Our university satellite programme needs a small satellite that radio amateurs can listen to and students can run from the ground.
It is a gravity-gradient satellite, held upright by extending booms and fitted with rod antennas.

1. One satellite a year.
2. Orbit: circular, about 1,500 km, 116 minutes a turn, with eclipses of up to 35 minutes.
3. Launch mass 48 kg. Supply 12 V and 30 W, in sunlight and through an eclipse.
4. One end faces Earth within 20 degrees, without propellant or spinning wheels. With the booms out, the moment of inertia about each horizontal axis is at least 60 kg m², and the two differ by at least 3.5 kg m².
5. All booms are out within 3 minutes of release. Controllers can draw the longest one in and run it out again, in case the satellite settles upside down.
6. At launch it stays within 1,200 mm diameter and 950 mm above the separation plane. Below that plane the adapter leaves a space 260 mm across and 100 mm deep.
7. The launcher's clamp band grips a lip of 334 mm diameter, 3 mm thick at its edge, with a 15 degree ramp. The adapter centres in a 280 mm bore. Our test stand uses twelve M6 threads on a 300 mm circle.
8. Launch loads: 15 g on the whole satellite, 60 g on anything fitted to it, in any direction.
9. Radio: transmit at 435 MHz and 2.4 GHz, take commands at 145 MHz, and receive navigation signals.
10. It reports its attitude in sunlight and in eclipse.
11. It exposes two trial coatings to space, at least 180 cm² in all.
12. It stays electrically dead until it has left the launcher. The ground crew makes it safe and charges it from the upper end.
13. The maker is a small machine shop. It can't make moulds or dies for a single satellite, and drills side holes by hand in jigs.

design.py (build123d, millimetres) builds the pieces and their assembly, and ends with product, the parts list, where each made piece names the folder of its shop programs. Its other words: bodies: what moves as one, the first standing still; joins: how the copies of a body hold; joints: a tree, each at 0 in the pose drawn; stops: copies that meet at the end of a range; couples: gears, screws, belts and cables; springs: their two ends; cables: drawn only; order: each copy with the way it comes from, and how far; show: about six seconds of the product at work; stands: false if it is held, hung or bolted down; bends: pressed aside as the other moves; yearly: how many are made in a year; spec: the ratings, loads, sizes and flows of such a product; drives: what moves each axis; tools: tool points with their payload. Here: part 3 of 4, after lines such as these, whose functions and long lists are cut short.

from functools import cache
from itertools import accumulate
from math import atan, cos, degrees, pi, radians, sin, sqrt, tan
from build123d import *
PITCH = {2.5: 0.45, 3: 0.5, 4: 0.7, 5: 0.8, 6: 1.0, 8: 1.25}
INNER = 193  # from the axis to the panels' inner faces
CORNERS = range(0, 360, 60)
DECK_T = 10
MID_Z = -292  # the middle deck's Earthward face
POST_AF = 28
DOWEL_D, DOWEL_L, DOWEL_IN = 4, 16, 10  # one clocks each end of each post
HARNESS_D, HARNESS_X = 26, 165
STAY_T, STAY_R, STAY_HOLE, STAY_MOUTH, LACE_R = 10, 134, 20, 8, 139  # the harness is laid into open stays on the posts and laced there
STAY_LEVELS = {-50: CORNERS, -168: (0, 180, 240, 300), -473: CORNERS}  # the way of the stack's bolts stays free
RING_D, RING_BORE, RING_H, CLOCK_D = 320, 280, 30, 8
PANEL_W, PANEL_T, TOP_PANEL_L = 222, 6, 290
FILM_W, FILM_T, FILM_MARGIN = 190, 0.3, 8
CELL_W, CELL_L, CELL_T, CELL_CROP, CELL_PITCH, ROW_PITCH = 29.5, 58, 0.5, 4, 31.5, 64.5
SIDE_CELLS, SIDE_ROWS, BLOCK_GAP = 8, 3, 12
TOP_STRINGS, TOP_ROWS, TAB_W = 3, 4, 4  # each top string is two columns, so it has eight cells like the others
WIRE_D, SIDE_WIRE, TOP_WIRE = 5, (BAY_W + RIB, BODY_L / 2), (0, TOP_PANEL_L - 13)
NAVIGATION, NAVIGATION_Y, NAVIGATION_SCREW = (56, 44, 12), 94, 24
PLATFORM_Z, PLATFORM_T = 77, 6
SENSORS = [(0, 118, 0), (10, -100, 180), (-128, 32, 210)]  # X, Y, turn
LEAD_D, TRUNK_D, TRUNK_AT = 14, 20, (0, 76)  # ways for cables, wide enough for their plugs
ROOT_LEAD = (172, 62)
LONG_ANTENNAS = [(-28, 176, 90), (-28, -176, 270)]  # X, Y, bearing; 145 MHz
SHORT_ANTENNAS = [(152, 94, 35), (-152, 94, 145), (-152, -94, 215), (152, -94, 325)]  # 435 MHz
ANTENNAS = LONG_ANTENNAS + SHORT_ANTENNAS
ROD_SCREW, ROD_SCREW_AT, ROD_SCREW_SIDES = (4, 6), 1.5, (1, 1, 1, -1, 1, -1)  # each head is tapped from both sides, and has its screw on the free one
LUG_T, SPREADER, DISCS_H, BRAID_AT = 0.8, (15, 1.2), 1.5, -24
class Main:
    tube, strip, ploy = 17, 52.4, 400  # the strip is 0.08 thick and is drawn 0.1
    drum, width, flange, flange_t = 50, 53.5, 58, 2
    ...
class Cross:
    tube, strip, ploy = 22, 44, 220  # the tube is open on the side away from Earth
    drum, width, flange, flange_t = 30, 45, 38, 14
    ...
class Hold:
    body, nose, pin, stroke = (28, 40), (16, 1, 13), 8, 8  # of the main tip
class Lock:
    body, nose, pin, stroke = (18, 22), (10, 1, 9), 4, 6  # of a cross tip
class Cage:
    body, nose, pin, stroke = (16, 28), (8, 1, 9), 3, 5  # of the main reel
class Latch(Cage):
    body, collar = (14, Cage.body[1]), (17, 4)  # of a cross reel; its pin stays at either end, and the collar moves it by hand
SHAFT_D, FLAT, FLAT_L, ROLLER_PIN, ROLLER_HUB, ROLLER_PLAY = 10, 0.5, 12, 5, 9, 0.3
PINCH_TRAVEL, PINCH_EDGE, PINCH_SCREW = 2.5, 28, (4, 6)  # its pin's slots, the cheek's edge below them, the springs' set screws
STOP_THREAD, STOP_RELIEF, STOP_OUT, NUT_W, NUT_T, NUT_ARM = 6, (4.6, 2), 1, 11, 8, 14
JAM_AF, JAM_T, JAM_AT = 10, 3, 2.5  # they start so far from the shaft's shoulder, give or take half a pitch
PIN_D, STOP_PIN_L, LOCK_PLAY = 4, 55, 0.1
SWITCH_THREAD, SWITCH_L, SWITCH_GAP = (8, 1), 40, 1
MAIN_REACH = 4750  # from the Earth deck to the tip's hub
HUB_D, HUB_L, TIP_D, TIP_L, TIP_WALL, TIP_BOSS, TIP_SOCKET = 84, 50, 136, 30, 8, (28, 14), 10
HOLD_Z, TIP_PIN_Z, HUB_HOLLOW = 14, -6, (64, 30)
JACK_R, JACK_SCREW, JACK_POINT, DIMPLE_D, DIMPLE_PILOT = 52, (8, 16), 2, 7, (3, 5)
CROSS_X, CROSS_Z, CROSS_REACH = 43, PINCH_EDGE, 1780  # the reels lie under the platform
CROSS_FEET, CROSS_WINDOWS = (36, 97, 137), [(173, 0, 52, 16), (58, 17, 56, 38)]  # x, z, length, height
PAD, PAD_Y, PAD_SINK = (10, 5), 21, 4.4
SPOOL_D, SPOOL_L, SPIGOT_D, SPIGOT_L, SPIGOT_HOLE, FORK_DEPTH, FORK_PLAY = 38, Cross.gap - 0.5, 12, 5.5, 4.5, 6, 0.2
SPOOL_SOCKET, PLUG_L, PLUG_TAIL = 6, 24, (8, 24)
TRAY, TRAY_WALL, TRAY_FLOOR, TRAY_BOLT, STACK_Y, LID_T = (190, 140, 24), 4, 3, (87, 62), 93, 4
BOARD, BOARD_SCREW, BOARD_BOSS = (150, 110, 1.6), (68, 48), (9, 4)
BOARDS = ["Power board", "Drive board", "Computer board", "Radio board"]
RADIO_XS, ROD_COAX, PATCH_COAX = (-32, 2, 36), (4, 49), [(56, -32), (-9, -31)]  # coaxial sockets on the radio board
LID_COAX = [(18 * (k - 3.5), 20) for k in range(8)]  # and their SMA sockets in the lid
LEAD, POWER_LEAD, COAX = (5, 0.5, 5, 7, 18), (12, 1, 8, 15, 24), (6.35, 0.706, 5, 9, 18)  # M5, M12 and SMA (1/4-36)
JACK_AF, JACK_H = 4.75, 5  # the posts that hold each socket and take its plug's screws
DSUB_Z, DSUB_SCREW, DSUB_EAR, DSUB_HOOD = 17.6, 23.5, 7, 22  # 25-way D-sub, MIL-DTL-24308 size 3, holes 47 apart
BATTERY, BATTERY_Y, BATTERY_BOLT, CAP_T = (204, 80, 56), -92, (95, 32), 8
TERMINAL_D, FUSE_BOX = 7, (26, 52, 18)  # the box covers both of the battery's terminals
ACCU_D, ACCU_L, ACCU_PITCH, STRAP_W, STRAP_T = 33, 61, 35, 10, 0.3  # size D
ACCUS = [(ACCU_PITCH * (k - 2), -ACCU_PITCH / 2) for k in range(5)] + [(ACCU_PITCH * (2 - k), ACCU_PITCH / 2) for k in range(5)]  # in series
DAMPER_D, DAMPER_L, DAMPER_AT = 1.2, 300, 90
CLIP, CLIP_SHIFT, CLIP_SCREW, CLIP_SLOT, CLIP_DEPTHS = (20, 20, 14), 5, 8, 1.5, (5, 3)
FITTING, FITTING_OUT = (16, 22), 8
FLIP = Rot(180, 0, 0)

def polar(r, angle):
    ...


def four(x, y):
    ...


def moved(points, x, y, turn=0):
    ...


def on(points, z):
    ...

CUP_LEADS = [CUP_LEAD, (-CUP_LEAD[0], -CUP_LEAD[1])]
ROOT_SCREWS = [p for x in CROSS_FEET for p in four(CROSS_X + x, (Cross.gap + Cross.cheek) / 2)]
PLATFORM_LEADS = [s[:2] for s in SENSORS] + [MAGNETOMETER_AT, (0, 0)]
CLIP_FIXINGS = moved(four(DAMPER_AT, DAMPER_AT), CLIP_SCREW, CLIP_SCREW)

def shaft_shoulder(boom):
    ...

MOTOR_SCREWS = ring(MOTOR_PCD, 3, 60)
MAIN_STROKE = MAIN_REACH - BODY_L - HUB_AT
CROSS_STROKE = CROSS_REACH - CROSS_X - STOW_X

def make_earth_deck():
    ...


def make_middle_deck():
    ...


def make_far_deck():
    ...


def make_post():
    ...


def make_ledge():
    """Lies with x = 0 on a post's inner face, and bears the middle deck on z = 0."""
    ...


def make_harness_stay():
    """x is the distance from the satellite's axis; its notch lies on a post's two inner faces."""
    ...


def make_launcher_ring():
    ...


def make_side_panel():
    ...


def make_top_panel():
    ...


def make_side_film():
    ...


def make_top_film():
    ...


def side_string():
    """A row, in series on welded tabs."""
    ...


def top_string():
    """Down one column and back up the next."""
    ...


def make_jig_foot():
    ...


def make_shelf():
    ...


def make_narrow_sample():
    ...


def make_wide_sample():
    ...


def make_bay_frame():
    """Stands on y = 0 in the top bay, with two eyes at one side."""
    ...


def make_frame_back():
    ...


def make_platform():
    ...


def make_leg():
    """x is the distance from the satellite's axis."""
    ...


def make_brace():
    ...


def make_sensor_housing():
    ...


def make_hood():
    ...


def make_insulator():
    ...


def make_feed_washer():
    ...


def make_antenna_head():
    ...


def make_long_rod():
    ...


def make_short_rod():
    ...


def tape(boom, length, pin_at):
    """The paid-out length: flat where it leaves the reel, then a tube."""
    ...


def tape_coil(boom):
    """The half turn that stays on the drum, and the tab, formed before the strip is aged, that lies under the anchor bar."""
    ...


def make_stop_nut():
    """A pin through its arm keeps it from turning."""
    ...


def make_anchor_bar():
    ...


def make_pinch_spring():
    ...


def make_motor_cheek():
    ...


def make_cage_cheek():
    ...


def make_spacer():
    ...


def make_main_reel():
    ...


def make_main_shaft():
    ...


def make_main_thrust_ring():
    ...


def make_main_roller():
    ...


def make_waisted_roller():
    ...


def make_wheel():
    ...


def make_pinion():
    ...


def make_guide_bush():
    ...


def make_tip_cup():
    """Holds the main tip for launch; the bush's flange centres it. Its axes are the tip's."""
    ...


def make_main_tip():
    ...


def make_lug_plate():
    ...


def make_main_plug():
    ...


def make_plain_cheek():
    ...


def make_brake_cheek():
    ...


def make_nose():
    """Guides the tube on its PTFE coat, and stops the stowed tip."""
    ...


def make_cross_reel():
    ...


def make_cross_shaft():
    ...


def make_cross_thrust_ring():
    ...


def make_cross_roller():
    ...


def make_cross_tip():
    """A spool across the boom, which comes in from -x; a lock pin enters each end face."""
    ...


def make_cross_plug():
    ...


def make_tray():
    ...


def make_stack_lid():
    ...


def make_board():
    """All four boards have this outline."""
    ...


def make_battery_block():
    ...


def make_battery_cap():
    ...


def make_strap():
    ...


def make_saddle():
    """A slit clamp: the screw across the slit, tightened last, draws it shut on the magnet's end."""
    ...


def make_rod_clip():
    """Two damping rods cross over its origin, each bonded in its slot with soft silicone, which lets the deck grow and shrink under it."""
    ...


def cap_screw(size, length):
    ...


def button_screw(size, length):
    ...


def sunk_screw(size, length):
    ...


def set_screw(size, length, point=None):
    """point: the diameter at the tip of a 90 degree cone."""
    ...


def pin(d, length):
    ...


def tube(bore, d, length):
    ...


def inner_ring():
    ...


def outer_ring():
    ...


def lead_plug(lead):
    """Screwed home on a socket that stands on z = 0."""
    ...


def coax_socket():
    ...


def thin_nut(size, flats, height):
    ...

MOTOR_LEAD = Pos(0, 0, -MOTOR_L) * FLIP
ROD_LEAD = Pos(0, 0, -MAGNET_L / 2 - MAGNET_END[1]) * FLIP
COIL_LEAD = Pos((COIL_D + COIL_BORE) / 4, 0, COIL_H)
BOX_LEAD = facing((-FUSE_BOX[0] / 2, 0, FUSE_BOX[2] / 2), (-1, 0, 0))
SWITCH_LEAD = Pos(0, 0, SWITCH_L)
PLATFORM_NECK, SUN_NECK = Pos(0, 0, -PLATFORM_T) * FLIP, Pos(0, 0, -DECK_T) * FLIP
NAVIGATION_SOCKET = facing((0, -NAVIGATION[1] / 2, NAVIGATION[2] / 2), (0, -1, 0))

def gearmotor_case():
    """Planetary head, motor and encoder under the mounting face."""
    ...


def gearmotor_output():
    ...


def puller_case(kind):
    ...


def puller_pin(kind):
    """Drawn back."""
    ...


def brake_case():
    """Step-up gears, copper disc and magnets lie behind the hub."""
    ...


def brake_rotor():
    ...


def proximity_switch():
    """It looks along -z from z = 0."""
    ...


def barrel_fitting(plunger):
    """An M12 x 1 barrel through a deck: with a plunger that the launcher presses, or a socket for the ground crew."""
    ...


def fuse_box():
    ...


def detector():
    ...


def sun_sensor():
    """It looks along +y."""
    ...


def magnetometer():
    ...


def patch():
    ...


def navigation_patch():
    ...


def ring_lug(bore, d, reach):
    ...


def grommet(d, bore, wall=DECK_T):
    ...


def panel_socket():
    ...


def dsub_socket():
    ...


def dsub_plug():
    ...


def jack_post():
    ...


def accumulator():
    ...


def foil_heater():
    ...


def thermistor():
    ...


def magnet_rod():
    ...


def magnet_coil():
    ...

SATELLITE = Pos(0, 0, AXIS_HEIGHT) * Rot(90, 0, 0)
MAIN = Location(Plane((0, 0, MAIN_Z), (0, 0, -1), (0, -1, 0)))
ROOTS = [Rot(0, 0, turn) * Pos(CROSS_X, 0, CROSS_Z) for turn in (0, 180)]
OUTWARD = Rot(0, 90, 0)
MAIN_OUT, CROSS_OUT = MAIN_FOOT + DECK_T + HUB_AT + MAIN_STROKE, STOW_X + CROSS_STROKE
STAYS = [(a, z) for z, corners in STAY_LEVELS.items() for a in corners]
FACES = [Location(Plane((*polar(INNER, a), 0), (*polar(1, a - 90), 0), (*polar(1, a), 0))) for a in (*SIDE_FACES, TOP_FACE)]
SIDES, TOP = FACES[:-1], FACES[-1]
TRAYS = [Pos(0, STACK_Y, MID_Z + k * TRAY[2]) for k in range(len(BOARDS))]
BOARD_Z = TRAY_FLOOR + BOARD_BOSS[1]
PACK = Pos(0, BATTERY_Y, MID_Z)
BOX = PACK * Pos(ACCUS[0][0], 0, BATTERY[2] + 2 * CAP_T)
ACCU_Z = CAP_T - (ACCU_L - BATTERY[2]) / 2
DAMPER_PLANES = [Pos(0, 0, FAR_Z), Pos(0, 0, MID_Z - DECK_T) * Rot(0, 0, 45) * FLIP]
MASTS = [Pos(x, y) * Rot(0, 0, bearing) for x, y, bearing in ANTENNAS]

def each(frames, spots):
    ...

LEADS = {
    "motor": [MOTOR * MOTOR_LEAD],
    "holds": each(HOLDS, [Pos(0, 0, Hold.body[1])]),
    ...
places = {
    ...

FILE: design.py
    "Rod clip": each(DAMPER_PLANES, on(four(DAMPER_AT, DAMPER_AT), 0)),
    "Clip screw": each(DAMPER_PLANES, on(CLIP_FIXINGS, CLIP[2])),
    "Damping rod": each(DAMPER_PLANES, [Rot(0, 0, 90 * k) * Pos(-DAMPER_L / 2, side * DAMPER_AT, CLIP[2] - depth + DAMPER_D / 2) * OUTWARD for k, depth in enumerate(CLIP_DEPTHS) for side in (1, -1)]),
}


def at(name, piece):
    return [SATELLITE * place * piece for place in places[name]]


if __name__ == "__main__":
    assembly = Compound(children=[
        *at("Earth deck", make_earth_deck()),  # Earth deck
        *at("Middle deck", make_middle_deck()),  # Middle deck
        *at("Far deck", make_far_deck()),  # Far deck
        *at("Post", make_post()),  # Post
        *at("Dowel", pin(DOWEL_D, DOWEL_L)),  # Dowel
        *at("Post screw", cap_screw(8, 25)),  # Post screw
        *at("Deck screw", cap_screw(5, 20)),  # Deck screw
        *at("Ledge", make_ledge()),  # Ledge
        *at("Tie screw", sunk_screw(5, 35)),  # Tie screw
        *at("Ledge screw", cap_screw(5, 50)),  # Ledge screw
        *at("Harness stay", make_harness_stay()),  # Harness stay
        *at("Launcher ring", make_launcher_ring()),  # Launcher ring
        *at("Ring screw", cap_screw(5, 20)),  # Ring screw
        *at("Separation switch", barrel_fitting(True)),  # Separation switch
        *at("Safety socket", barrel_fitting(False)),  # Safety socket
        *at("Umbilical socket", barrel_fitting(False)),  # Umbilical socket
        *at("Lead grommet", grommet(LEAD_D, LEAD_D - 2)),  # Lead grommet
        *at("Trunk grommet", grommet(TRUNK_D, TRUNK_D - 3)),  # Trunk grommet
        *at("Harness grommet", grommet(HARNESS_D, HARNESS_D - 4)),  # Harness grommet
        *at("Shelf grommet", grommet(LEAD_D, LEAD_D - 2, PANEL_T)),  # Shelf grommet
        *at("Lead plug", lead_plug(LEAD)),  # Lead plug
        *at("Power plug", lead_plug(POWER_LEAD)),  # Power plug
        *at("Coax plug", lead_plug(COAX)),  # Coax plug
        *at("Side panel", make_side_panel()),  # Side panel
        *at("Top panel", make_top_panel()),  # Top panel
        *at("Side film", make_side_film()),  # Side film
        *at("Top film", make_top_film()),  # Top film
        *at("Side string", side_string()),  # Side string
        *at("Top string", top_string()),  # Top string
        *at("Panel socket", panel_socket()),  # Panel socket
        *at("Panel sleeve", tube(WIRE_D - 1, WIRE_D - 0.05, PANEL_T)),  # Panel sleeve
        *at("Panel screw", button_screw(4, 12)),  # Panel screw
        *at("Jig foot", make_jig_foot()),  # Jig foot
        *at("Foot screw", cap_screw(4, 20)),  # Foot screw
        *at("Shelf", make_shelf()),  # Shelf
        *at("Narrow sample", make_narrow_sample()),  # Narrow sample
        *at("Wide sample", make_wide_sample()),  # Wide sample
        *at("Sample screw", button_screw(3, 6)),  # Sample screw
        *at("Bay frame", make_bay_frame()),  # Bay frame
        *at("Frame back", make_frame_back()),  # Frame back
        *at("Back screw", button_screw(3, 8)),  # Back screw
        *at("Frame screw", sunk_screw(5, 16)),  # Frame screw
        *at("Platform", make_platform()),  # Platform
        *at("Leg", make_leg()),  # Leg
        *at("Brace", make_brace()),  # Brace
        *at("Leg head screw", sunk_screw(4, 12)),  # Leg head screw
        *at("Leg foot screw", cap_screw(4, 16)),  # Leg foot screw
        *at("Sensor housing", make_sensor_housing()),  # Sensor housing
        *at("Hood", make_hood()),  # Hood
        *at("Infrared detector", detector()),  # Infrared detector
        *at("Housing screw", cap_screw(3, 30)),  # Housing screw
        *at("Magnetometer", magnetometer()),  # Magnetometer
        *at("Sun sensor", sun_sensor()),  # Sun sensor
        *at("Instrument screw", cap_screw(3, 20)),  # Instrument screw
        *at("Sun sensor screw", cap_screw(3, 25)),  # Sun sensor screw
        *at("S-band patch", patch()),  # S-band patch
        *at("Navigation patch", navigation_patch()),  # Navigation patch
        *at("Patch screw", button_screw(3, 8)),  # Patch screw
        *at("Navigation screw", cap_screw(3, 20)),  # Navigation screw
        *at("Insulator", make_insulator()),  # Insulator
        *at("Antenna head", make_antenna_head()),  # Antenna head
        *at("Feed washer", make_feed_washer()),  # Feed washer
        *at("Braid lug", ring_lug(3.2, 7, 12)),  # Braid lug
        *at("Braid screw", cap_screw(3, 10)),  # Braid screw
        *at("Feed lug", ring_lug(5.3, SPREADER[0], 18)),  # Feed lug
        *at("Spreader", tube(5.3, *SPREADER)),  # Spreader
        *at("Disc springs", tube(5.2, SPREADER[0], DISCS_H)),  # Disc springs
        *at("Feed screw", cap_screw(5, 50)),  # Feed screw
        *at("Long rod", make_long_rod()),  # Long rod
        *at("Short rod", make_short_rod()),  # Short rod
        *at("Rod screw", set_screw(*ROD_SCREW)),  # Rod screw
        *at("Motor cheek", make_motor_cheek()),  # Motor cheek
        *at("Cage cheek", make_cage_cheek()),  # Cage cheek
        *at("Spacer", make_spacer()),  # Spacer
        *at("Spacer screw", cap_screw(4, 16)),  # Spacer screw
        *at("Deployer screw", cap_screw(4, 30)),  # Deployer screw
        *at("Shoulder screw", cap_screw(4, 18)),  # Shoulder screw
        *at("Main inner ring", inner_ring()),  # Main inner ring
        *at("Main outer ring", outer_ring()),  # Main outer ring
        *at("Main thrust ring", make_main_thrust_ring()),  # Main thrust ring
        *at("Main shaft", make_main_shaft()),  # Main shaft
        *at("Main reel", make_main_reel()),  # Main reel
        *at("Main reel screw", set_screw(5, Main.grub)),  # Main reel screw
        *at("Anchor bar", make_anchor_bar()),  # Anchor bar
        *at("Anchor screw", sunk_screw(3, 8)),  # Anchor screw
        *at("Jam nut", thin_nut(STOP_THREAD, JAM_AF, JAM_T)),  # Jam nut
        *at("Stop nut", make_stop_nut()),  # Stop nut

        *at("Stop pin", pin(PIN_D, STOP_PIN_L)),  # Stop pin
        *at("Cage solenoid", puller_case(Cage)),  # Cage solenoid
        *at("Cage pin", puller_pin(Cage)),  # Cage pin
        *at("Pinch spring", make_pinch_spring()),  # Pinch spring
        *at("Pinch screw", set_screw(*PINCH_SCREW)),  # Pinch screw
        *at("Main roller", make_main_roller()),  # Main roller
        *at("Waisted roller", make_waisted_roller()),  # Waisted roller
        *at("Main roller pin", pin(ROLLER_PIN, Main.pin)),  # Main roller pin
        *at("Gearmotor", gearmotor_case()),  # Gearmotor
        *at("Gearmotor shaft", gearmotor_output()),  # Gearmotor shaft
        *at("Motor screw", cap_screw(2.5, 8)),  # Motor screw
        *at("Pinion", make_pinion()),  # Pinion
        *at("Pinion screw", set_screw(3, 4)),  # Pinion screw
        *at("Wheel", make_wheel()),  # Wheel
        *at("Wheel screw", set_screw(4, 6)),  # Wheel screw
        *at("Guide bush", make_guide_bush()),  # Guide bush
        *at("Tip cup", make_tip_cup()),  # Tip cup
        *at("Cup screw", cap_screw(5, 16)),  # Cup screw
        *at("Main puller", puller_case(Hold)),  # Main puller
        *at("Main lock pin", puller_pin(Hold)),  # Main lock pin
        *at("Main coil", tape_coil(Main)),  # Main coil
        *at("Main tape", tape(Main, MAIN_OUT + TIP_SOCKET, MAIN_OUT + TIP_PIN_Z)),  # Main tape
        *at("Main plug", make_main_plug()),  # Main plug
        *at("Main tip", make_main_tip()),  # Main tip
        *at("Main tip pin", pin(PIN_D, TIP_BOSS[0])),  # Main tip pin
        *at("Jack screw", set_screw(*JACK_SCREW, JACK_POINT)),  # Jack screw
        *at("Lug plate", make_lug_plate()),  # Lug plate
        *at("Lug screw", cap_screw(4, 10)),  # Lug screw
        *at("Plain cheek", make_plain_cheek()),  # Plain cheek
        *at("Brake cheek", make_brake_cheek()),  # Brake cheek
        *at("Nose", make_nose()),  # Nose
        *at("Nose pad", pin(*PAD)),  # Nose pad
        *at("Nose screw", button_screw(4, 16)),  # Nose screw
        *at("Root screw", cap_screw(4, 18)),  # Root screw
        *at("Cross inner ring", inner_ring()),  # Cross inner ring
        *at("Cross outer ring", outer_ring()),  # Cross outer ring
        *at("Cross thrust ring", make_cross_thrust_ring()),  # Cross thrust ring
        *at("Cross shaft", make_cross_shaft()),  # Cross shaft
        *at("Cross reel", make_cross_reel()),  # Cross reel
        *at("Cross reel screw", set_screw(5, Cross.grub)),  # Cross reel screw
        *at("Cross roller", make_cross_roller()),  # Cross roller
        *at("Cross roller pin", pin(ROLLER_PIN, Cross.pin)),  # Cross roller pin
        *at("Brake", brake_case()),  # Brake
        *at("Brake rotor", brake_rotor()),  # Brake rotor
        *at("Brake screw", cap_screw(3, 10)),  # Brake screw
        *at("Cross coil", tape_coil(Cross)),  # Cross coil
        *at("Cross tape", tape(Cross, CROSS_OUT + SPOOL_SOCKET, CROSS_OUT)),  # Cross tape
        *at("Cross plug", make_cross_plug()),  # Cross plug
        *at("Cross tip", make_cross_tip()),  # Cross tip
        *at("Cross tip pin", pin(PIN_D, SPOOL_D - 3)),  # Cross tip pin
        *at("Pin puller", puller_case(Lock)),  # Pin puller
        *at("Lock pin", puller_pin(Lock)),  # Lock pin
        *at("Cage puller", puller_case(Latch)),  # Cage puller
        *at("Latch pin", puller_pin(Latch)),  # Latch pin
        *at("Proximity switch", proximity_switch()),  # Proximity switch
        *at("Switch nut", thin_nut(SWITCH_THREAD[0], 13, 4)),  # Switch nut
        *at("Tray", make_tray()),  # Tray
        *at("Power board", make_board()),  # Power board
        *at("Drive board", make_board()),  # Drive board
        *at("Computer board", make_board()),  # Computer board
        *at("Radio board", make_board()),  # Radio board
        *at("Board screw", cap_screw(3, 6)),  # Board screw
        *at("Tray socket", dsub_socket()),  # Tray socket
        *at("Jack post", jack_post()),  # Jack post
        *at("Harness plug", dsub_plug()),  # Harness plug
        *at("Plug screw", cap_screw(3, 6)),  # Plug screw
        *at("Stack lid", make_stack_lid()),  # Stack lid
        *at("Coax socket", coax_socket()),  # Coax socket
        *at("Stack bolt", cap_screw(5, 110)),  # Stack bolt
        *at("Battery block", make_battery_block()),  # Battery block
        *at("Battery cap", make_battery_cap()),  # Battery cap
        *at("Battery cell", accumulator()),  # Battery cell
        *at("Strap", make_strap()),  # Strap
        *at("Battery heater", foil_heater()),  # Battery heater
        *at("Battery thermistor", thermistor()),  # Battery thermistor
        *at("Battery bolt", cap_screw(5, 80)),  # Battery bolt
        *at("Fuse box", fuse_box()),  # Fuse box
        *at("Magnet rod", magnet_rod()),  # Magnet rod
        *at("Saddle", make_saddle()),  # Saddle
        *at("Saddle screw", cap_screw(4, 35)),  # Saddle screw
        *at("Magnet coil", magnet_coil()),  # Magnet coil
        *at("Coil screw", cap_screw(4, 12)),  # Coil screw
        *at("Rod clip", make_rod_clip()),  # Rod clip
        *at("Clip screw", cap_screw(4, 20)),  # Clip screw
        *at("Damping rod", pin(DAMPER_D, DAMPER_L)),  # Damping rod
    ])


# ======================================================================== words for the product
def point(place, offset=(0, 0, 0)):
    return [round(v, 3) for v in (SATELLITE * place * Pos(*offset)).position]


def way(place, direction=(0, 0, 1)):
    return [round(b - a, 6) + 0 for a, b in zip((SATELLITE * place).position, (SATELLITE * place * Pos(*direction)).position)]


def copies(name, *numbers):
    return [f"{name}-{n}" for n in numbers or range(1, len(places[name]) + 1)]


def put(name, *numbers, side=(0, 0, 1), travel=60, then=None, beside=None):
    """Steps that bring these copies in from that side of their own frames; then: the rest of the way out; beside: the other half of a unit."""
    steps = {}
    for n in numbers or range(1, len(places[name]) + 1):
        place = places[name][n - 1]
        route = {"path": [way(place, Vector(side) * travel), way(place, then)]} if then else {"from": way(place, side), "travel": travel}
        step = steps.setdefault(str(route), {"put": [], **route})
        step["put"] += copies(name, n) + (copies(beside, n) if beside else [])
    return list(steps.values())


def group(name, *steps):
    return [{"group": name, "steps": [step for some in steps for step in some]}]


def fit(name, place, side=(0, 0, 1), travel=100):
    return [{"put": [f"@{name}"], "from": way(place, side), "travel": travel}]


def span(first, count):
    return range(first, first + count)


BELOW, AHEAD, SIDEWAYS = (0, 0, -1), (1, 0, 0), (0, 250, 0)


def reel_steps(size, n):
    return group(f"{size} reel {n}", put(f"{size} shaft", n), put(f"{size} reel", n, travel=110), put(f"{size} reel screw", n), put(f"{size} thrust ring", 2 * n - 1, 2 * n),
                 put(f"{size} inner ring", 2 * n - 1, 2 * n, beside=f"{size} outer ring"))


def loading_steps(size, n, k):
    """Deployer k is loaded on the bench: the tape is threaded and anchored, pinch springs and stop go on, and the jam nuts are set to the tape's window."""
    return [{"put": [f"{size} coil-{n}", f"{size} tape-{n}"], "in_place": "wound"}, *put("Anchor bar", k), *put("Anchor screw", 2 * k - 1, 2 * k),
            *put("Pinch spring", 2 * k - 1, 2 * k, side=BELOW), *put("Pinch screw", 2 * k - 1, 2 * k),
            *put("Jam nut", 2 * k - 1), *put("Jam nut", 2 * k), *put("Stop nut", k, side=BELOW), *put("Stop pin", k)]


def cassette_steps(n):
    pair = (2 * n - 1, 2 * n)
    return [
        *reel_steps("Cross", n),
        *group(f"cassette {n}", put("Plain cheek", n), put("Nose", n, side=(0, 1, 0)), put("Nose screw", *span(4 * n - 3, 2)), put("Nose pad", *pair),
               fit(f"Cross reel {n}", ROOTS[n - 1], (0, 1, 0), 160), put("Cross roller", n, side=(0, 1, 0)), put("Cross roller pin", n, travel=100),
               put("Brake cheek", n, side=BELOW), put("Nose screw", *span(4 * n - 1, 2)), loading_steps("Cross", n, n + 1), put("Cage puller", n, beside="Latch pin"),
               put("Brake", n, beside="Brake rotor"), put("Brake screw", *pair), put("Proximity switch", n + 1), put("Switch nut", n + 1), put("Pin puller", *pair, beside="Lock pin"))]


def tray_steps(n):
    return group(f"tray {n}", put("Tray", n), put(BOARDS[n - 1]), put("Board screw", *span(4 * n - 3, 4)), put("Tray socket", 2 * n - 1, 2 * n), put("Jack post", *span(4 * n - 3, 4)))


def damper_steps(n):
    return put("Rod clip", *span(4 * n - 3, 4)) + put("Clip screw", *span(4 * n - 3, 4)) + [
        {"put": copies("Damping rod", *span(first, 2)), "from": way(DAMPER_PLANES[n - 1]), "travel": 60} for first in (4 * n - 3, 4 * n - 1)]


def panel_steps(n):
    strings = 2 * SIDE_ROWS
    return group(f"panel {n}", put("Side panel", n), put("Panel sleeve", n), put("Side film", n), put("Side string", *span(strings * (n - 1) + 1, strings)), put("Panel socket", n)) + fit(f"panel {n}", SIDES[n - 1])


def mast_steps():
    return [step for name in ("Insulator", "Antenna head", "Feed washer", "Feed lug", "Spreader", "Disc springs", "Feed screw", "Braid lug", "Braid screw") for step in put(name)]


def magnet_steps(n):
    return group(f"magnet {n}", put("Magnet rod", n), put("Saddle", 2 * n - 1, side=(0, -1, 0)), put("Saddle", 2 * n, side=(0, 1, 0))) + fit(f"magnet {n}", FLIP)


def stay_steps():
    """Each stay comes in beside its post, goes behind it, and is pushed out against it."""
    moves = (-POST_AF / 2, 0, 0), (0, 1.5 * POST_AF, 0), (INNER, 0, 0)
    return [{"put": [copy for copy, stay in zip(copies("Harness stay"), STAYS) if stay[0] == a], "path": [way(Rot(0, 0, a), move) for move in moves]} for a in CORNERS]


def root_steps():
    """The cassettes cover two of the deck's screws, so they go on after it; their own screws come in through the open sides."""
    rows = {side: [n for n, (x, y) in enumerate(ROOT_SCREWS, 1) if y * side < 0] for side in (1, -1)}
    return [step for side, row in rows.items() for step in put("Root screw", *row, travel=50, then=side * Vector(SIDEWAYS))]


def plug_steps(kind, first=0, last=None, travel=20, then=None):
    return put("Lead plug", *[n for n, place in enumerate(places["Lead plug"], 1) if any(place is p for p in LEADS[kind][first:last])], travel=travel, then=then)


def sensor_steps(n):
    return group(f"sensor {n}", put("Sensor housing", n), put("Hood", n))


ORDER = [
    *reel_steps("Main", 1),
    *group("deployer", put("Cage cheek"), put("Main roller pin", 2, 3), put("Spacer"), put("Spacer screw", 1, 2, 3),
           put("Waisted roller", travel=100), fit("Main reel 1", MAIN, (0, 1, 0), 160), put("Main roller", side=(0, 1, 0)), put("Main roller pin", 1, travel=100),
           put("Motor cheek", side=BELOW), put("Spacer screw", 4, 5, 6), loading_steps("Main", 1, 1), put("Cage solenoid", beside="Cage pin"),
           put("Gearmotor", side=BELOW, travel=110, beside="Gearmotor shaft"), put("Motor screw"), put("Pinion"), put("Pinion screw"), put("Wheel"), put("Wheel screw")),
    *cassette_steps(1), *cassette_steps(2),
    *[step for n in span(1, len(TRAYS)) for step in tray_steps(n)],
    *group("battery", put("Battery block"), [{"put": copies("Battery cell"), "from": way(PACK), "travel": 80}], put("Strap"), put("Battery cap", side=BELOW),
           put("Fuse box"), put("Battery heater"), put("Battery thermistor")),
    *group("lid", put("Stack lid"), put("Coax socket")),
    *group("middle deck", put("Middle deck"), put("Harness grommet"), put("Magnet coil"), put("Coil screw"), damper_steps(2), fit("battery", PACK), put("Battery bolt", travel=100),
           *[fit(f"tray {n}", PACK) for n in span(1, len(TRAYS))], fit("lid", PACK), put("Stack bolt", travel=130)),
    *group("earth deck", put("Earth deck"), put("Lead grommet", *span(3, 4)), put("Trunk grommet"), mast_steps(), put("Sun sensor", 1, 2), put("Sun sensor screw", *span(1, 4)),
           put("Safety socket"), put("Umbilical socket"), magnet_steps(1), magnet_steps(2), put("Saddle screw")),
    *put("Far deck"), *put("Lead grommet", 1, 2), *put("Guide bush"), *put("Tip cup"), *put("Cup screw"), *put("Main puller", beside="Main lock pin"),
    *put("Proximity switch", 4), *put("Switch nut", 4),
    *put("Launcher ring"), *put("Dowel", 13, 14), *put("Ring screw"), *put("Separation switch", travel=80), *damper_steps(1),
    *put("Post", travel=220), *put("Dowel", *span(1, 6)), *put("Post screw"), *put("Ledge", side=(-1, 0, 0), travel=30), *put("Tie screw"),
    *fit("middle deck", Pos(), travel=340), *put("Ledge screw", then=(*polar(INNER, 60), 0)),
    *fit("deployer", Pos(), travel=MAIN_REACH + 100), *put("Deployer screw"), *put("Shoulder screw"), *put("Proximity switch", 1, travel=31, then=SIDEWAYS), *put("Switch nut", 1, travel=20, then=SIDEWAYS),
    *fit("earth deck", Pos(), travel=120), *put("Dowel", *span(7, 6)), *put("Deck screw"),
    *fit("cassette 1", Pos()), *fit("cassette 2", Pos()), *root_steps(), *stay_steps(),
    *put("Main plug"), *put("Main tip"), *put("Main tip pin"), *put("Jack screw"), *put("Lug plate"), *put("Lug screw"),
    *put("Cross plug"), *put("Cross tip", side=AHEAD), *put("Cross tip pin"),
    # The loom is made up on the bench, and goes in now that every stay and deck grommet is there. It is plugged to the stack and laid into the stays,
    # and its small plugs are threaded through the grommets before any of them is screwed home.
    *put("Harness plug", travel=20), *put("Plug screw", travel=20), *put("Coax plug", *span(1, 8), travel=20, then=SIDEWAYS),
    *[step for kind in ("motor", "holds", "locks", "cages", "switches", "magnets") for step in plug_steps(kind)], *plug_steps("sun", 0, 2), *put("Power plug", *span(1, 4), travel=20),
    # The platform is plugged while it is held over the deck; as it comes down, its leads are drawn back through the trunk grommet and laced.
    *[step for n in span(1, len(SENSORS)) for step in sensor_steps(n)],
    *group("platform", put("Platform"), put("Leg", side=BELOW, travel=100), put("Brace", side=BELOW, travel=100), put("Leg head screw"), put("Infrared detector"), put("Magnetometer"),
           put("Instrument screw"), *[fit(f"sensor {n}", Pos()) for n in span(1, len(SENSORS))], put("Housing screw"), put("S-band patch"), put("Patch screw"),
           plug_steps("platform"), put("Coax plug", 9, travel=20)),
    *fit("platform", Pos()), *put("Leg foot screw"),
    *group("shelf", put("Shelf"), put("Shelf grommet"), put("Narrow sample"), put("Wide sample"), put("Sample screw"), put("Bay frame", side=(0, 1, 0)), put("Frame screw"),
           put("Frame back", side=BELOW), put("Back screw"), put("Sun sensor", 3, travel=20, then=SIDEWAYS), put("Sun sensor screw", 5, 6), put("Navigation patch"), put("Navigation screw")),
    # The shelf's two plugs follow it, and the battery's goes on last.
    *fit("shelf", TOP), *plug_steps("sun", 2, travel=10, then=(60, 0, 0)), *put("Coax plug", 10, travel=20), *put("Power plug", 5, travel=20),
    *group("top panel", put("Top panel"), put("Panel sleeve", 6), put("Top film"), put("Top string"), put("Panel socket", 6)), *fit("top panel", TOP),
    *[step for n in span(1, len(SIDES)) for step in panel_steps(n)],
    *put("Panel screw"), *put("Jig foot"), *put("Foot screw"), *put("Long rod"), *put("Short rod"), *put("Rod screw", travel=20),
]


# ---- Harness, in the satellite's frame
def cable(d, colour, *corners):
    """Straight runs between corners, each rounded to four diameters where the runs allow."""
    corners = [Vector(c) for c in corners]
    runs = [b - a for a, b in zip(corners, corners[1:])]
    rooms = [v.length * (0.48 if 0 < k < len(runs) - 1 else 0.95) for k, v in enumerate(runs)]  # an inner run serves two bends, an end run one
    through = [(corners[0], runs[0])]
    for k, (corner, before, after) in enumerate(zip(corners[1:], runs, runs[1:])):
        back = min(max(4 * d * tan(radians(before.get_angle(after)) / 2), d), *rooms[k:k + 2])
        through += [(corner - before.normalized() * back, before), (corner + after.normalized() * back, after)]
    through.append((corners[-1], runs[-1]))
    return {"d": d, "finish": f"{colour} plastic", "through": [["frame", point(Pos(p)), way(Pos(), v.normalized())] for p, v in through]}


POWER, DATA = -1, 1  # the side of the stack, and the post along which the harness runs
FRONT_LOOP, COAX_LOOP, PANEL_LOOP, REAR_LOOP, LOOP_R = -76, -90, -162, -468, 150


def plug_mouth(side, tray, lane):
    return side * (TRAY[0] / 2 + 1 + DSUB_EAR + DSUB_HOOD), STACK_Y + 2.2 * (lane % 10 - 4.5), MID_Z + tray * TRAY[2] + DSUB_Z + 4 * (lane // 10 % 2 - 0.5)


def run(d, colour, side, tray, lane, level, *end, start=None, long_way=False):
    """From a tray's plug, or along the start's corners, to the post; along it to a level; round the loop there; and on to the end's corners."""
    x, y, z = plug_mouth(side, tray, lane)
    start = start or [(x, y, z), (x + side * 16, y, z)]
    post, level = (side * (HARNESS_X + 3 * (lane % 4 - 1.5)), 3 * (lane // 4 % 4 - 1.5)), level + 2.5 * (lane % 5)
    end = [(*end[0], level), *end[1:]]
    first = 90 - 90 * side
    sweep = (Vector(1, 0).get_signed_angle(Vector(*end[0][:2]), Vector(0, 0, 1)) - first + 180) % 360 - 180 + 360 * long_way
    count = int(abs(sweep) // 35)
    loop = [(*polar(LOOP_R + 2.5 * (lane // 5), first + sweep * k / (count + 1)), level) for k in span(1, count)]
    return cable(d, colour, *start, (*post, start[-1][2]), (*post, level), *loop, *end)


def link(d, colour, side, a, b, lane):
    p, q = plug_mouth(side, a, lane), plug_mouth(side, b, lane)
    return cable(d, colour, p, (p[0] + side * 20, *p[1:]), (q[0] + side * 20, *q[1:]), q)


def spot(place, *offset):
    return tuple((place * Pos(*offset)).position)


def into(plug, lead=LEAD, clear=18):
    """Corners that enter the back of a plug along its axis."""
    back, end = spot(plug, 0, 0, lead[4] + clear), spot(plug, 0, 0, lead[4])
    return (back[:2], end) if abs(back[2] - end[2]) > 1 else (back[:2], back, end)


def through(hole, *corners):
    """Straight through a deck's hole to the level of the first corner."""
    return hole, (*hole, corners[0][2]), *corners


def string_leads():
    """Both ends of every string are wired, between the rows, to the panel's hole."""
    level, leads = PANEL_T + FILM_T + CELL_T + 0.3, []
    for face in SIDES:
        (x, y), inner = SIDE_WIRE, BLOCK_GAP / 2
        outer = inner + SIDE_CELLS * CELL_PITCH
        for row, end in [(row, end) for row in range(SIDE_ROWS) for end in (1, -1)]:
            middle = ROW_PITCH * (row - (SIDE_ROWS - 1) / 2)
            gap, plus, minus = middle + ROW_PITCH / 2 - 2 * (row == SIDE_ROWS - 1), y + end * 0.4 * (row + 1), y + end * 0.4 * row
            leads.append((face, [(middle + 1, y + end * (inner + 2)), (middle + 1, plus), (x - 0.8, plus)]))
            leads.append((face, [(middle, y + end * (outer - 2)), (middle, y + end * (outer + 4)), (gap, y + end * (outer + 4)), (gap, minus), (x + 0.8, minus)]))
    for column in range(2 * TOP_STRINGS):
        (x, y), start = TOP_WIRE, CELL_PITCH * (column + 0.5 - TOP_STRINGS)
        across = y + 0.03 * abs(start) - 1.4
        leads.append((TOP, [(start, (TOP_PANEL_L + TOP_ROWS * ROW_PITCH) / 2 - 4), (start, across), (x + 0.8 * start / abs(start), across)]))
    return [cable(0.6, "white", *[spot(face, *p, level) for p in corners], spot(face, *corners[-1], 0)) for face, corners in leads]


def harness():
    cables = string_leads()
    for p, colour in ((ACCUS[0], "red"), (ACCUS[-1], "black")):  # battery, heater and thermistor, to the fuse box and on to the power tray
        cables.append(cable(2.4, colour, spot(PACK, *p, ACCU_Z + ACCU_L), spot(PACK, *p, BATTERY[2] + 2 * CAP_T)))
    heater, probe, high = places["Battery heater"][0], places["Battery thermistor"][0], spot(BOX, 0, 0, FUSE_BOX[2] / 2)[2]
    for start, out, end in ((spot(heater, -62, 0, 7), spot(heater, -62, 0, 17), (8, -FUSE_BOX[1] / 2)), (spot(probe, 0, 0, 3), spot(probe, 0, 18, 12), (-FUSE_BOX[0] / 2, 18))):
        cables.append(cable(1.8, "white", start, out, (*out[:2], high), spot(BOX, *end, FUSE_BOX[2] / 2)))
    (x, y, z), (_, back, end) = plug_mouth(POWER, 0, 0), into(places["Power plug"][-1], POWER_LEAD, 24)
    cables.append(cable(4.5, "red", end, back, (x - 22, 0, z), (x - 22, y, z), (x, y, z)))
    for lane, (face, wire) in enumerate(zip(FACES, [SIDE_WIRE] * len(SIDES) + [TOP_WIRE]), 2):  # solar panels
        ends = spot(face, *wire, -4)[:2], spot(face, wire[0], wire[1] - 4.5, -4)
        cables.append(run(1.8, "yellow", POWER, 0, lane, FRONT_LOOP if face is TOP else PANEL_LOOP, *ends, long_way=face is SIDES[-1]))
    for lane, (place, level) in enumerate(zip(places["Power plug"], 2 * [REAR_LOOP] + 2 * [FRONT_LOOP]), 8):  # inhibits and umbilical
        cables.append(run(2.4, "red", POWER, 0, lane, level, *into(place, POWER_LEAD)))
    cables += [link(2.4, "red", POWER, 0, tray, 10 + 2 * tray) for tray in (1, 2, 3)]
    cables += [link(2.4, "grey", DATA, 2, tray, 12 + 2 * tray) for tray in (0, 1, 3)] + [link(1.8, "grey", POWER, 2, 3, 18)]

    cables.append(run(3, "blue", POWER, 1, 0, FRONT_LOOP - 10, *into(LEADS["motor"][0])))
    cables.append(run(1.8, "orange", POWER, 1, 1, FRONT_LOOP, *into(LEADS["cages"][0])))
    for lane, (place, hole) in enumerate(zip(LEADS["holds"], CUP_LEADS), 2):
        cables.append(run(1.8, "orange", POWER, 1, lane, REAR_LOOP, *through(hole, *into(place, clear=12)[1:])))
    for lane, (place, level) in enumerate(zip(LEADS["magnets"], (FRONT_LOOP, FRONT_LOOP, MID_Z - 76)), 4):
        cables.append(run(1.8, "green", POWER, 1, lane, level, *into(place)))
    for n, root in enumerate(ROOTS):  # cassettes
        x, y = ROOT_LEAD[0] - CROSS_X, ROOT_LEAD[1]
        ways = [(1, LEADS["locks"][2 * n], (x, y), (x + 20, y, -14)), (1, LEADS["locks"][2 * n + 1], (x, -y - 3), (x + 20, -y - 3, -14)),
                (1, LEADS["cages"][n + 1], (x - 3, -y), (40, -y - 20, -14)), (2, LEADS["switches"][n + 1], (x + 2, 2 - y), (x + 20, 2 - y, -10))]
        for k, (tray, place, hole, corner) in enumerate(ways):
            cables.append(run(1.8, "black", POWER, tray, 8 + 4 * n + k, FRONT_LOOP, *through(spot(root, *hole)[:2], spot(root, *corner), *into(place, clear=10)[1:])))

    for lane, (x, y) in enumerate(PLATFORM_LEADS):  # platform; what stands over a cassette leaves it by a cheek's window
        hole, end, window = moved([polar(4.5, 72 * lane)], *TRUNK_AT)[0], (x, y, PLATFORM_Z - LEAD[4]), (CROSS_X + CROSS_WINDOWS[1][0]) * (1 if x > 0 else -1)
        corners = [(0.8 * window, 70, 18), (window, 62, 44), (window, 20, 44), (x, y, 44)] if abs(x) > CROSS_X else [(x, y, 30 + 3 * lane)]
        if (x, y) == PLATFORM_LEADS[-1]:
            patch_ways = [(COAX_LOOP, through(hole, *corners, end)), (REAR_LOOP, into(places["Coax plug"][-1], COAX, NAVIGATION_Y - 10))]
        else:
            cables.append(run(2.4, "grey", DATA, 2, lane, FRONT_LOOP, *through(hole, *corners, end)))
    for lane, (place, level) in enumerate(zip(LEADS["sun"], (FRONT_LOOP, FRONT_LOOP, REAR_LOOP)), 4):
        cables.append(run(2.4, "grey", DATA, 2, lane, level, *into(place, clear=10)))
    for lane, place in enumerate(LEADS["switches"][::3], 6):
        cables.append(run(1.8, "grey", POWER, 2, lane, REAR_LOOP, *into(place)))
    # The lid's sockets 1 to 4 carry the 435 MHz transmitters to the short rods, and 5 and 6 the long rods to the 145 MHz receiver.
    feeds = [spot(places["Feed lug"][ANTENNAS.index(antenna)], -16, 0, LUG_T) for antenna in SHORT_ANTENNAS + LONG_ANTENNAS]
    for lane, (place, (level, end)) in enumerate(zip(places["Coax plug"], [(COAX_LOOP, (p[:2], p)) for p in feeds] + patch_ways)):  # coaxial, 50 ohm
        x, y, z = spot(place, 0, 0, COAX[4])
        start = [(x, y, z), (x, y, z + 50 - 3 * lane), (TRAY[0] / 2 + 30, y, z + 50 - 3 * lane)]
        cables.append(run(2.5, "brown", DATA, 3, lane, level, *end, start=start))
    for feed, braid in zip(places["Feed lug"], places["Braid lug"]):  # each coaxial cable's braid leaves it short of the feed, for the deck
        cables.append(cable(1, "grey", spot(feed, -16, 0, 9), spot(braid, -10, 0, 9), spot(braid, -10, 0, LUG_T)))
    for place, (a, z) in zip(places["Harness stay"], STAYS):  # lacing
        low, high = (-42, 1) if z == max(STAY_LEVELS) else (-STAY_T - 1, 20)
        cables.append(cable(0.8, "black", *[spot(place, x, 0, z) for x, z in ((LACE_R, low + 1), (LACE_R, high), (HARNESS_X - 4, high), (HARNESS_X - 4, low), (LACE_R, low))]))
    for place in places["Tray socket"]:  # from each socket to its board
        cables += [cable(1.2, "white", spot(place, x, 0, -8), spot(place, x, 0, -25), spot(place, x, BOARD_Z + BOARD[2] - DSUB_Z, -25)) for x in (-8, 8)]
    for (x, y), (u, v) in zip([(x + side * ROD_COAX[0], ROD_COAX[1]) for x in RADIO_XS for side in (-1, 1)] + PATCH_COAX, LID_COAX):  # from the lid to the radios
        corners = [(u, v, TRAY[2] - 2), (u, v, DSUB_Z), (x, y, DSUB_Z), (x, y, BOARD_Z + BOARD[2] + 2)]
        cables.append(cable(1.2, "brown", *[spot(TRAYS[-1], *corner) for corner in corners]))
    return cables


# ---- Pieces
ALLOY, SHEET_ALLOY, STAINLESS = "aluminium 6061-T6", "aluminium 5052-H32", "stainless steel 304"
MADE = {  # material, finish
    **dict.fromkeys(["Earth deck", "Middle deck", "Far deck"], (ALLOY, "#9a9c9f paint")),
    **dict.fromkeys(["Launcher ring", "Ledge", "Shelf"], (ALLOY, "aluminium")),
    **dict.fromkeys(["Tray", "Stack lid"], (ALLOY, "black paint")),  # inside too, to take the boards' radiated heat; rims, bosses and socket seats stay bare
    **dict.fromkeys(["Battery block", "Saddle", "Rod clip", "Motor cheek", "Cage cheek", "Spacer", "Main reel", "Main plug", "Cross plug", "Sensor housing", "Leg", "Brace"], (ALLOY, "aluminium")),
    **dict.fromkeys(["Post", "Plain cheek", "Brake cheek", "Nose", "Cross reel", "Hood"], (ALLOY, "black paint")),
    **dict.fromkeys(["Side panel", "Top panel"], (ALLOY, "#dcc05a paint")),
    **dict.fromkeys(["Bay frame", "Jig foot"], (ALLOY, "#66634c paint")),
    **dict.fromkeys(["Narrow sample", "Wide sample"], (SHEET_ALLOY, "#8e8c92 paint")),
    **dict.fromkeys(["Side film", "Top film"], ("PET", "white plastic")),
    **dict.fromkeys(["Insulator", "Feed washer", "Harness stay"], ("PPSU", "white plastic")),
    **dict.fromkeys(["Main roller", "Waisted roller", "Guide bush", "Main thrust ring", "Cross thrust ring"], ("PTFE", "white plastic")),
    **dict.fromkeys(["Long rod", "Short rod"], (ALLOY, "silver")),
    **dict.fromkeys(["Main shaft", "Cross shaft", "Pinion", "Anchor bar"], ("stainless steel 303", "stainless steel")),
    **dict.fromkeys(["Main tip", "Lug plate"], ("stainless steel 316", "stainless steel")),
    **dict.fromkeys(BOARDS, ("FR4", "green plastic")),
    "Platform": (SHEET_ALLOY, "#4a4b4e paint"),
    "Frame back": (SHEET_ALLOY, "aluminium"),
    "Tip cup": (ALLOY, "grey anodised aluminium"),
    "Antenna head": ("brass C360", "gold"),
    "Cross roller": ("PTFE", "black plastic"),
    "Pinch spring": (STAINLESS, "stainless steel"),
    "Cross tip": ("brass C360", "nickel"),
    **dict.fromkeys(["Wheel", "Stop nut"], ("phosphor bronze", "bronze")),
    "Battery cap": ("phenolic laminate", "brown plastic"),
    "Strap": ("nickel silver", "nickel"),
}
STANDARD = {  # stainless A2-70; every screw is set with a vacuum-grade thread locker
    "Dowel": "ISO2338 4x16", "Post screw": "ISO4762 M8x25", "Deck screw": "ISO4762 M5x20", "Tie screw": "ISO10642 M5x35", "Ledge screw": "ISO4762 M5x50", "Ring screw": "ISO4762 M5x20",
    "Panel screw": "ISO7380 M4x12", "Foot screw": "ISO4762 M4x20", "Sample screw": "ISO7380 M3x6", "Frame screw": "ISO10642 M5x16",
    "Leg head screw": "ISO10642 M4x12", "Leg foot screw": "ISO4762 M4x16", "Housing screw": "ISO4762 M3x30", "Instrument screw": "ISO4762 M3x20",
    "Sun sensor screw": "ISO4762 M3x25", "Patch screw": "ISO7380 M3x8", "Feed screw": "ISO4762 M5x50", "Spacer screw": "ISO4762 M4x16", "Pinch screw": "ISO4026 M4x6", "Rod screw": "ISO4026 M4x6",
    "Deployer screw": "ISO4762 M4x30", "Main inner ring": "BEARING 688", "Main outer ring": "BEARING 688", "Main reel screw": "ISO4026 M5x16",
    "Anchor screw": "ISO10642 M3x8", "Main roller pin": "ISO2338 5x75", "Motor screw": "ISO4762 M2.5x8", "Pinion screw": "ISO4026 M3x4",
    "Wheel screw": "ISO4026 M4x6", "Cup screw": "ISO4762 M5x16", "Main tip pin": "ISO2338 4x28", "Lug screw": "ISO4762 M4x10",
    "Nose screw": "ISO7380 M4x16", "Root screw": "ISO4762 M4x18", "Cross inner ring": "BEARING 688", "Cross outer ring": "BEARING 688",
    "Cross reel screw": "ISO4026 M5x10", "Cross roller pin": "ISO2338 5x90", "Brake screw": "ISO4762 M3x10", "Cross tip pin": "ISO2338 4x35",
    "Switch nut": "ISO4035 M8x1", "Jam nut": "ISO4035 M6", "Navigation screw": "ISO4762 M3x20", "Board screw": "ISO4762 M3x6", "Plug screw": "ISO4762 M3x6", "Stack bolt": "ISO4762 M5x110",
    "Battery bolt": "ISO4762 M5x80", "Saddle screw": "ISO4762 M4x35", "Coil screw": "ISO4762 M4x12",
    "Clip screw": "ISO4762 M4x20", "Back screw": "ISO7380 M3x8", "Braid screw": "ISO4762 M3x10", "Shoulder screw": "ISO4762 M4x18", "Stop pin": "ISO2338 4x55",
}


def thread(male, d, pitch, start, end):
    return {"male": male, "d": d, "pitch": pitch, "from": list(start), "to": list(end)}


def unit(name, material, finish, grams, *threads, **words):
    return {"bought": name, "material": material, "finish": finish, "grams": grams, **({"threads": list(threads)} if threads else {}), **words}


def socket_thread(lead, place=Pos(), male=True):
    return thread(male, *lead[:2], spot(place, 0, 0, 0.5), spot(place, 0, 0, lead[2]))


def puller(name, kind, finish, grams):
    return unit(name, "steel", finish, grams, thread(True, *kind.nose[:2], (0, 0, 0), (0, 0, -kind.nose[2])), socket_thread(LEAD, Pos(0, 0, kind.body[1])))


def fitting(name, finish, grams, reach):
    return unit(name, "stainless steel", finish, grams, thread(True, *POWER_LEAD[:2], (0, 0, 0), (0, 0, -DECK_T - reach)), socket_thread(POWER_LEAD, Pos(0, 0, FITTING[1])))


GEARMOTOR = "vacuum DC motor 22 mm, 12 V 3 W, with 76:1 planetary gearhead and encoder"
MAIN_PULLER = "resettable shape-memory pin-puller actuator 12 V 9 W, 900 N pull, 8 mm stroke, 6 kN side load, MoS2-coated pin, M16 x 1"
PULLER = "resettable shape-memory pin-puller actuator 12 V 9 W, 45 N pull, 6 mm stroke, 1500 N side load, MoS2-coated pin, M10 x 1"
CAGE_PULLER = "latching shape-memory pin-puller actuator 12 V 9 W, 22 N pull, 5 mm stroke, 300 N side load, MoS2-coated pin, hand collar, M8 x 1"
SOLENOID = "pull solenoid 12 V 6 W with return spring, 3 N pull, 5 mm stroke, MoS2-coated pin, M8 x 1"
BRAKE = "eddy-current rotary damper 28 mm with 25:1 step-up gears, 6.5 N mm s/rad, 0.2 N m"
MAIN_TAPE = "tape spring boom element 17 mm, silver-plated beryllium copper 0.08 x 52, 4.8 m"
CROSS_TAPE = "self-extending tape spring boom element 22 mm, beryllium copper 0.1 x 44, 1.8 m"
UNDERNEATH = socket_thread(LEAD, PLATFORM_NECK)
BOUGHT = {
    "Side string": unit("string of 8 gallium arsenide solar cells with cover glass, 18 V 0.28 A", "glass", "#17161c plastic", 24),
    "Top string": unit("string of 2 x 4 gallium arsenide solar cells with cover glass, 18 V 0.28 A", "glass", "#17161c plastic", 24),
    "Panel socket": unit("keyed 2-way connector 3 A, mated", "PBT", "black plastic", 2),
    "Panel sleeve": unit("FKM sleeve 4 x 5 x 6", "rubber FKM", "white rubber", 0.05),
    "Lead grommet": unit("FKM grommet for a 14 mm hole", "rubber FKM", "black rubber", 1),
    "Trunk grommet": unit("FKM grommet for a 20 mm hole", "rubber FKM", "black rubber", 2),
    "Harness grommet": unit("FKM grommet for a 26 mm hole", "rubber FKM", "black rubber", 2.3),
    "Shelf grommet": unit("FKM grommet for a 14 mm hole in a 6 mm wall", "rubber FKM", "black rubber", 0.8),
    "Lead plug": unit("keyed circular plug M5 x 0.5, 6-way, 1 A a contact", "brass", "black plastic", 2.5, socket_thread(LEAD, male=False)),
    "Power plug": unit("keyed circular plug M12 x 1, 12-way, 3 A a contact", "brass", "black plastic", 14, socket_thread(POWER_LEAD, male=False)),
    "Coax plug": unit("SMA plug, 50 ohm", "brass", "gold", 4, socket_thread(COAX, male=False)),
    "Coax socket": unit("SMA screw-in socket with MMCX pigtail, 50 ohm", "brass", "gold", 3, thread(True, *COAX[:2], (0, 0, 0), (0, 0, -LID_T - 2)), socket_thread(COAX, Pos(0, 0, 2))),
    "Separation switch": fitting("sealed plunger switch M12, 28 V 7 A, opens at 2 mm", "stainless steel", 55, RING_H - 2),
    "Safety socket": fitting("shorting socket M12 for the remove-before-flight plug, 7 A", "red plastic", 30, FITTING_OUT),
    "Umbilical socket": fitting("keyed feed-through socket M12, 12-way, 3 A a contact", "stainless steel", 30, FITTING_OUT),
    "Infrared detector": unit("thermopile Earth detector with germanium lens, 5 V 0.2 W", "aluminium", "black plastic", 110, UNDERNEATH),
    "Magnetometer": unit("three-axis fluxgate magnetometer, 5 V 0.1 W", "aluminium", "#45443f paint", 45, UNDERNEATH),
    "Sun sensor": unit("two-axis digital sun sensor, side-looking, 120 degree field, 5 V 0.05 W", "aluminium", "white paint", 30, socket_thread(LEAD, SUN_NECK)),
    "S-band patch": unit("patch antenna 2.4 GHz, 50 ohm, SMA", "ceramic", "#4a4b4e paint", 18, socket_thread(COAX, PLATFORM_NECK)),
    "Navigation patch": unit("housed patch antenna 1.6 GHz, 50 ohm, SMA at its edge", "ceramic", "white paint", 50, socket_thread(COAX, NAVIGATION_SOCKET)),
    "Braid lug": unit("solder ring terminal M3", "copper", "tin", 0.4),
    "Feed lug": unit("solder ring terminal M5, 15 mm", "copper", "tin", 1.3),
    "Spreader": unit("large washer ISO 7093, 5.3 x 15 x 1.2", "stainless steel", "stainless steel", 1.4),
    "Disc springs": unit("two nested disc springs 15 x 5.2 x 0.7, 1.5 kN as fitted, 1.95 free", "stainless steel", "stainless steel", 1.7),
    "Gearmotor": unit(GEARMOTOR, "steel", "stainless steel", 105, *[thread(False, 2.5, PITCH[2.5], (*p, 0), (*p, -5.5)) for p in MOTOR_SCREWS], socket_thread(LEAD, MOTOR_LEAD)),
    "Gearmotor shaft": unit(GEARMOTOR, "steel", "stainless steel", 5),
    "Main puller": puller(MAIN_PULLER, Hold, "stainless steel", 150),
    "Main lock pin": unit(MAIN_PULLER, "titanium", "stainless steel", 9),
    "Pin puller": puller(PULLER, Lock, "black paint", 28),
    "Lock pin": unit(PULLER, "titanium", "stainless steel", 2),
    "Cage puller": puller(CAGE_PULLER, Latch, "black paint", 22),
    "Latch pin": unit(CAGE_PULLER, "titanium", "stainless steel", 3),
    "Cage solenoid": puller(SOLENOID, Cage, "black paint", 34),
    "Cage pin": unit(SOLENOID, "steel", "stainless steel", 2),
    "Jack screw": unit("cone-point set screw ISO 4027 M8 x 16, MoS2-coated", "stainless steel", "stainless steel", 4.5, thread(True, JACK_SCREW[0], PITCH[8], (0, 0, 0), (0, 0, 3 - JACK_SCREW[1]))),
    "Nose pad": unit("FKM buffer 10 x 5", "rubber FKM", "black rubber", 0.7),
    "Brake": unit(BRAKE, "steel", "black paint", 85),
    "Brake rotor": unit(BRAKE, "steel", "stainless steel", 9),
    "Proximity switch": unit("all-metal (factor 1) inductive proximity switch M8 x 1, flush, 12 V, range 3 mm", "stainless steel", "stainless steel", 10,
                             thread(True, *SWITCH_THREAD, (0, 0, 0), (0, 0, SWITCH_L)), socket_thread(LEAD, SWITCH_LEAD)),
    "Main tape": unit(MAIN_TAPE, "beryllium copper", "silver", 161, flexible=True),
    "Main coil": unit(MAIN_TAPE, "beryllium copper", "silver", 3, flexible=True),

    "Cross tape": unit(CROSS_TAPE, "beryllium copper", "#6b2418 paint", 63, flexible=True),
    "Cross coil": unit(CROSS_TAPE, "beryllium copper", "#6b2418 paint", 2, flexible=True),
    "Tray socket": unit("D-sub 25 socket, 5 A a contact", "steel", "gold", 12),
    "Jack post": unit("D-sub jack post M3, 5 mm", "stainless steel", "stainless steel", 0.7, thread(True, 3, PITCH[3], (0, 0, 0), (0, 0, -JACK_H)), thread(False, 3, PITCH[3], (0, 0, JACK_H), (0, 0, 0.4))),
    "Harness plug": unit("D-sub 25 plug with hood, 5 A a contact", "aluminium", "nickel", 28),
    "Battery cell": unit("NiMH cell size D, 1.2 V 9 Ah, sleeved", "nickel-plated steel", "green plastic", 165),
    "Fuse box": unit("potted battery terminal box with 7 A fuse and keyed M12 socket", "PBT", "black plastic", 40, socket_thread(POWER_LEAD, BOX_LEAD)),
    "Battery heater": unit("polyimide foil heater 12 V 4 W with 5 C thermostat and thermal fuse", "polyimide", "#c8781e plastic", 9),
    "Battery thermistor": unit("NTC thermistor 10 k, surface type", "epoxy", "black plastic", 0.4),
    "Magnet rod": unit("magnetic torquer rod 6 A m2, 12 V 1 W", "copper", "copper", 380, socket_thread(LEAD, ROD_LEAD)),
    "Magnet coil": unit("air-core torquer coil 3 A m2, 12 V 2 W", "copper", "copper", 520, socket_thread(LEAD, COIL_LEAD)),
    "Damping rod": unit("hysteresis rod, annealed nickel-iron 1.2 x 300", "nickel-iron", "nickel", 2.8),
}
PIECES = {
    **{name: {"folder": name.lower().replace(" ", "_"), "material": material, "finish": finish} for name, (material, finish) in MADE.items()},
    **{name: {"bought": size, "finish": "stainless steel"} for name, size in STANDARD.items()},
    **BOUGHT,
}
PIECES["Stop nut"]["threads"] = [thread(False, STOP_THREAD, PITCH[STOP_THREAD], (0, 0, 0), (0, 0, NUT_T))]
for name, boom in (("Main shaft", Main), ("Cross shaft", Cross)):
    PIECES[name]["threads"] = [thread(True, STOP_THREAD, PITCH[STOP_THREAD], (0, 0, -shaft_shoulder(boom) - boom.thread), (0, 0, -shaft_shoulder(boom) - STOP_RELIEF[1]))]

# ---- What moves
BOOMS = ["main", "cross A", "cross B"]
TIP_LOCKS = ["main lock", "second main lock", "cross A lock", "second cross A lock", "cross B lock", "second cross B lock"]
REEL_CAGES = ["reel cage", "cross A cage", "cross B cage"]
PULLER_PIECES = {Hold: ("Main puller", "Main lock pin"), Lock: ("Pin puller", "Lock pin"), Cage: ("Cage solenoid", "Cage pin"), Latch: ("Cage puller", "Latch pin")}
PULLERS = dict(zip(TIP_LOCKS + REEL_CAGES, [(kind, *pair) for kind, (case, pin_name) in PULLER_PIECES.items() for pair in zip(copies(case), copies(pin_name))]))
# A cross tape presses its cage's pin with 12 N in all, which takes 1.2 N to draw on MoS2 and 6 N if that is worn off. The motor unloads the main one.
PULLS = {Hold: (900, 1100), Lock: (45, 55), Cage: (3, 6), Latch: (22, 27)}  # rated and peak, N
SHAFTS = ["Main shaft-1", *copies("Cross shaft")]
TAPES = ["Main tape-1", *copies("Cross tape")]
COILS = ["Main coil-1", *copies("Cross coil")]
STROKES = [MAIN_STROKE, CROSS_STROKE, CROSS_STROKE]
ROLLERS = {  # boom, copy
    "main roller": (0, "Main roller-1"), "upper guide roller": (0, "Waisted roller-1"), "lower guide roller": (0, "Waisted roller-2"),
    "cross A roller": (1, "Cross roller-1"), "cross B roller": (2, "Cross roller-2")}
PINCHES = {f"{name} pinch": copy for name, copy in zip(BOOMS, ["Main roller pin-1", *copies("Cross roller pin")])}
BODIES = {
    "frame": ["Far deck-1"],
    # Each tape is one strip. Its paid-out length is listed with its tip, and the half turn on the drum with its reel
    "main tip": [c for name in ("Main tape", "Main plug", "Main tip", "Main tip pin", "Jack screw", "Lug plate", "Lug screw") for c in copies(name)],
    "main reel": [c for name in ("Main shaft", "Main reel", "Main reel screw", "Main coil", "Main inner ring", "Main thrust ring", "Wheel", "Wheel screw") for c in copies(name)]
    + ["Anchor bar-1", *copies("Anchor screw", 1, 2), *copies("Jam nut", 1, 2)],
    "pinion": ["Gearmotor shaft-1", "Pinion-1", "Pinion screw-1"],
    **{f"{BOOMS[n]} tip": [f"{name}-{n}" for name in ("Cross tape", "Cross plug", "Cross tip", "Cross tip pin")] for n in (1, 2)},
    **{f"{BOOMS[n]} reel": [f"{name}-{n}" for name in ("Cross shaft", "Cross reel", "Cross reel screw", "Cross coil", "Brake rotor")]
       + copies("Cross inner ring", 2 * n - 1, 2 * n) + copies("Cross thrust ring", 2 * n - 1, 2 * n) + copies("Anchor bar", n + 1) + copies("Anchor screw", 2 * n + 1, 2 * n + 2) + copies("Jam nut", 2 * n + 1, 2 * n + 2) for n in (1, 2)},
    **{name: [copy] for name, (boom, copy) in ROLLERS.items()},
    **{name: [copy] for name, copy in PINCHES.items()},
    **{f"{name} stop": [copy] for name, copy in zip(BOOMS, copies("Stop nut"))},
    **{name: [moving] for name, (kind, case, moving) in PULLERS.items()},
}


def joint(name, kind, body, place, axis=(0, 0, 1), **words):
    return {"name": name, "type": kind, "on": "frame", "moves": body, "at": point(place), "axis": way(place, axis), **words}


def place_of(copy):
    name, number = copy.rsplit("-", 1)
    return places[name][int(number) - 1]


def joined(a, b, how):
    return [[p, q, how] for p, q in zip(a, b, strict=True)]


def repeated(names, times):
    return [name for name in names for _ in range(times)]


JOINS = [
    *joined(copies("Side film") + ["Top film-1"], copies("Side panel") + ["Top panel-1"], "glue"),
    *joined(copies("Side string") + copies("Top string"), repeated(copies("Side film"), 2 * SIDE_ROWS) + ["Top film-1"] * TOP_STRINGS, "glue"),
    *joined(copies("Panel socket"), copies("Side panel") + ["Top panel-1"], "glue"),
    *joined(copies("Panel sleeve"), copies("Side panel") + ["Top panel-1"], "glue"),
    *joined(copies("Lead grommet") + ["Trunk grommet-1"] + copies("Harness grommet"), ["Far deck-1"] * 2 + ["Earth deck-1"] * 5 + ["Middle deck-1"] * 2, "glue"),
    ["Shelf grommet-1", "Shelf-1", "glue"],
    *joined(copies("Nose pad"), repeated(copies("Nose"), 2), "glue"),
    *joined(copies("Antenna head") + ["Earth deck-1"] * len(MASTS), copies("Insulator") * 2, "glue"),
    *joined(copies("Harness stay"), copies("Post", *[CORNERS.index(a) + 1 for a, z in STAYS]), "glue"),
    ["Fuse box-1", "Battery cap-2", "glue"],
    *[[copy, "Battery block-1", "glue"] for copy in copies("Battery cell") + ["Battery heater-1", "Battery thermistor-1"]],
    *joined(copies("Hood"), copies("Sensor housing"), "glue"),
    *joined(copies("Dowel"), copies("Post") * 2 + ["Launcher ring-1"] * 2, "press"),
    *joined(copies("Stop pin"), ["Cage cheek-1", *copies("Plain cheek")], "press"),
    *joined(copies("Main inner ring") + copies("Cross inner ring"), repeated(SHAFTS, 2), "press"),
    *joined(copies("Main thrust ring") + copies("Cross thrust ring"), repeated(SHAFTS, 2), "press"),
    *joined(copies("Main roller pin", 2, 3), ["Cage cheek-1"] * 2, "press"),
    *joined(["Main tip pin-1", *copies("Cross tip pin")], ["Main tip-1", *copies("Cross tip")], "press"),
    *joined(TAPES, ["Main plug-1", *copies("Cross plug")], "glue"),
    *joined(copies("Strap") * 2, copies("Battery cell")[:-1] + copies("Battery cell")[1:], "weld"),
    *joined(copies("Saddle"), repeated(copies("Magnet rod"), 2), "clamp"),
    *[[f"Damping rod-{4 * plane + rod}", f"Rod clip-{4 * plane + clip}", "glue"] for plane in (0, 1) for rod, clips in enumerate(((1, 2), (3, 4), (2, 3), (1, 4)), 1) for clip in clips],
]

product = {
    "name": "Gravity-gradient microsatellite",
    "yearly": 1,
    "pieces": PIECES,
    "bodies": BODIES,
    "joins": JOINS,
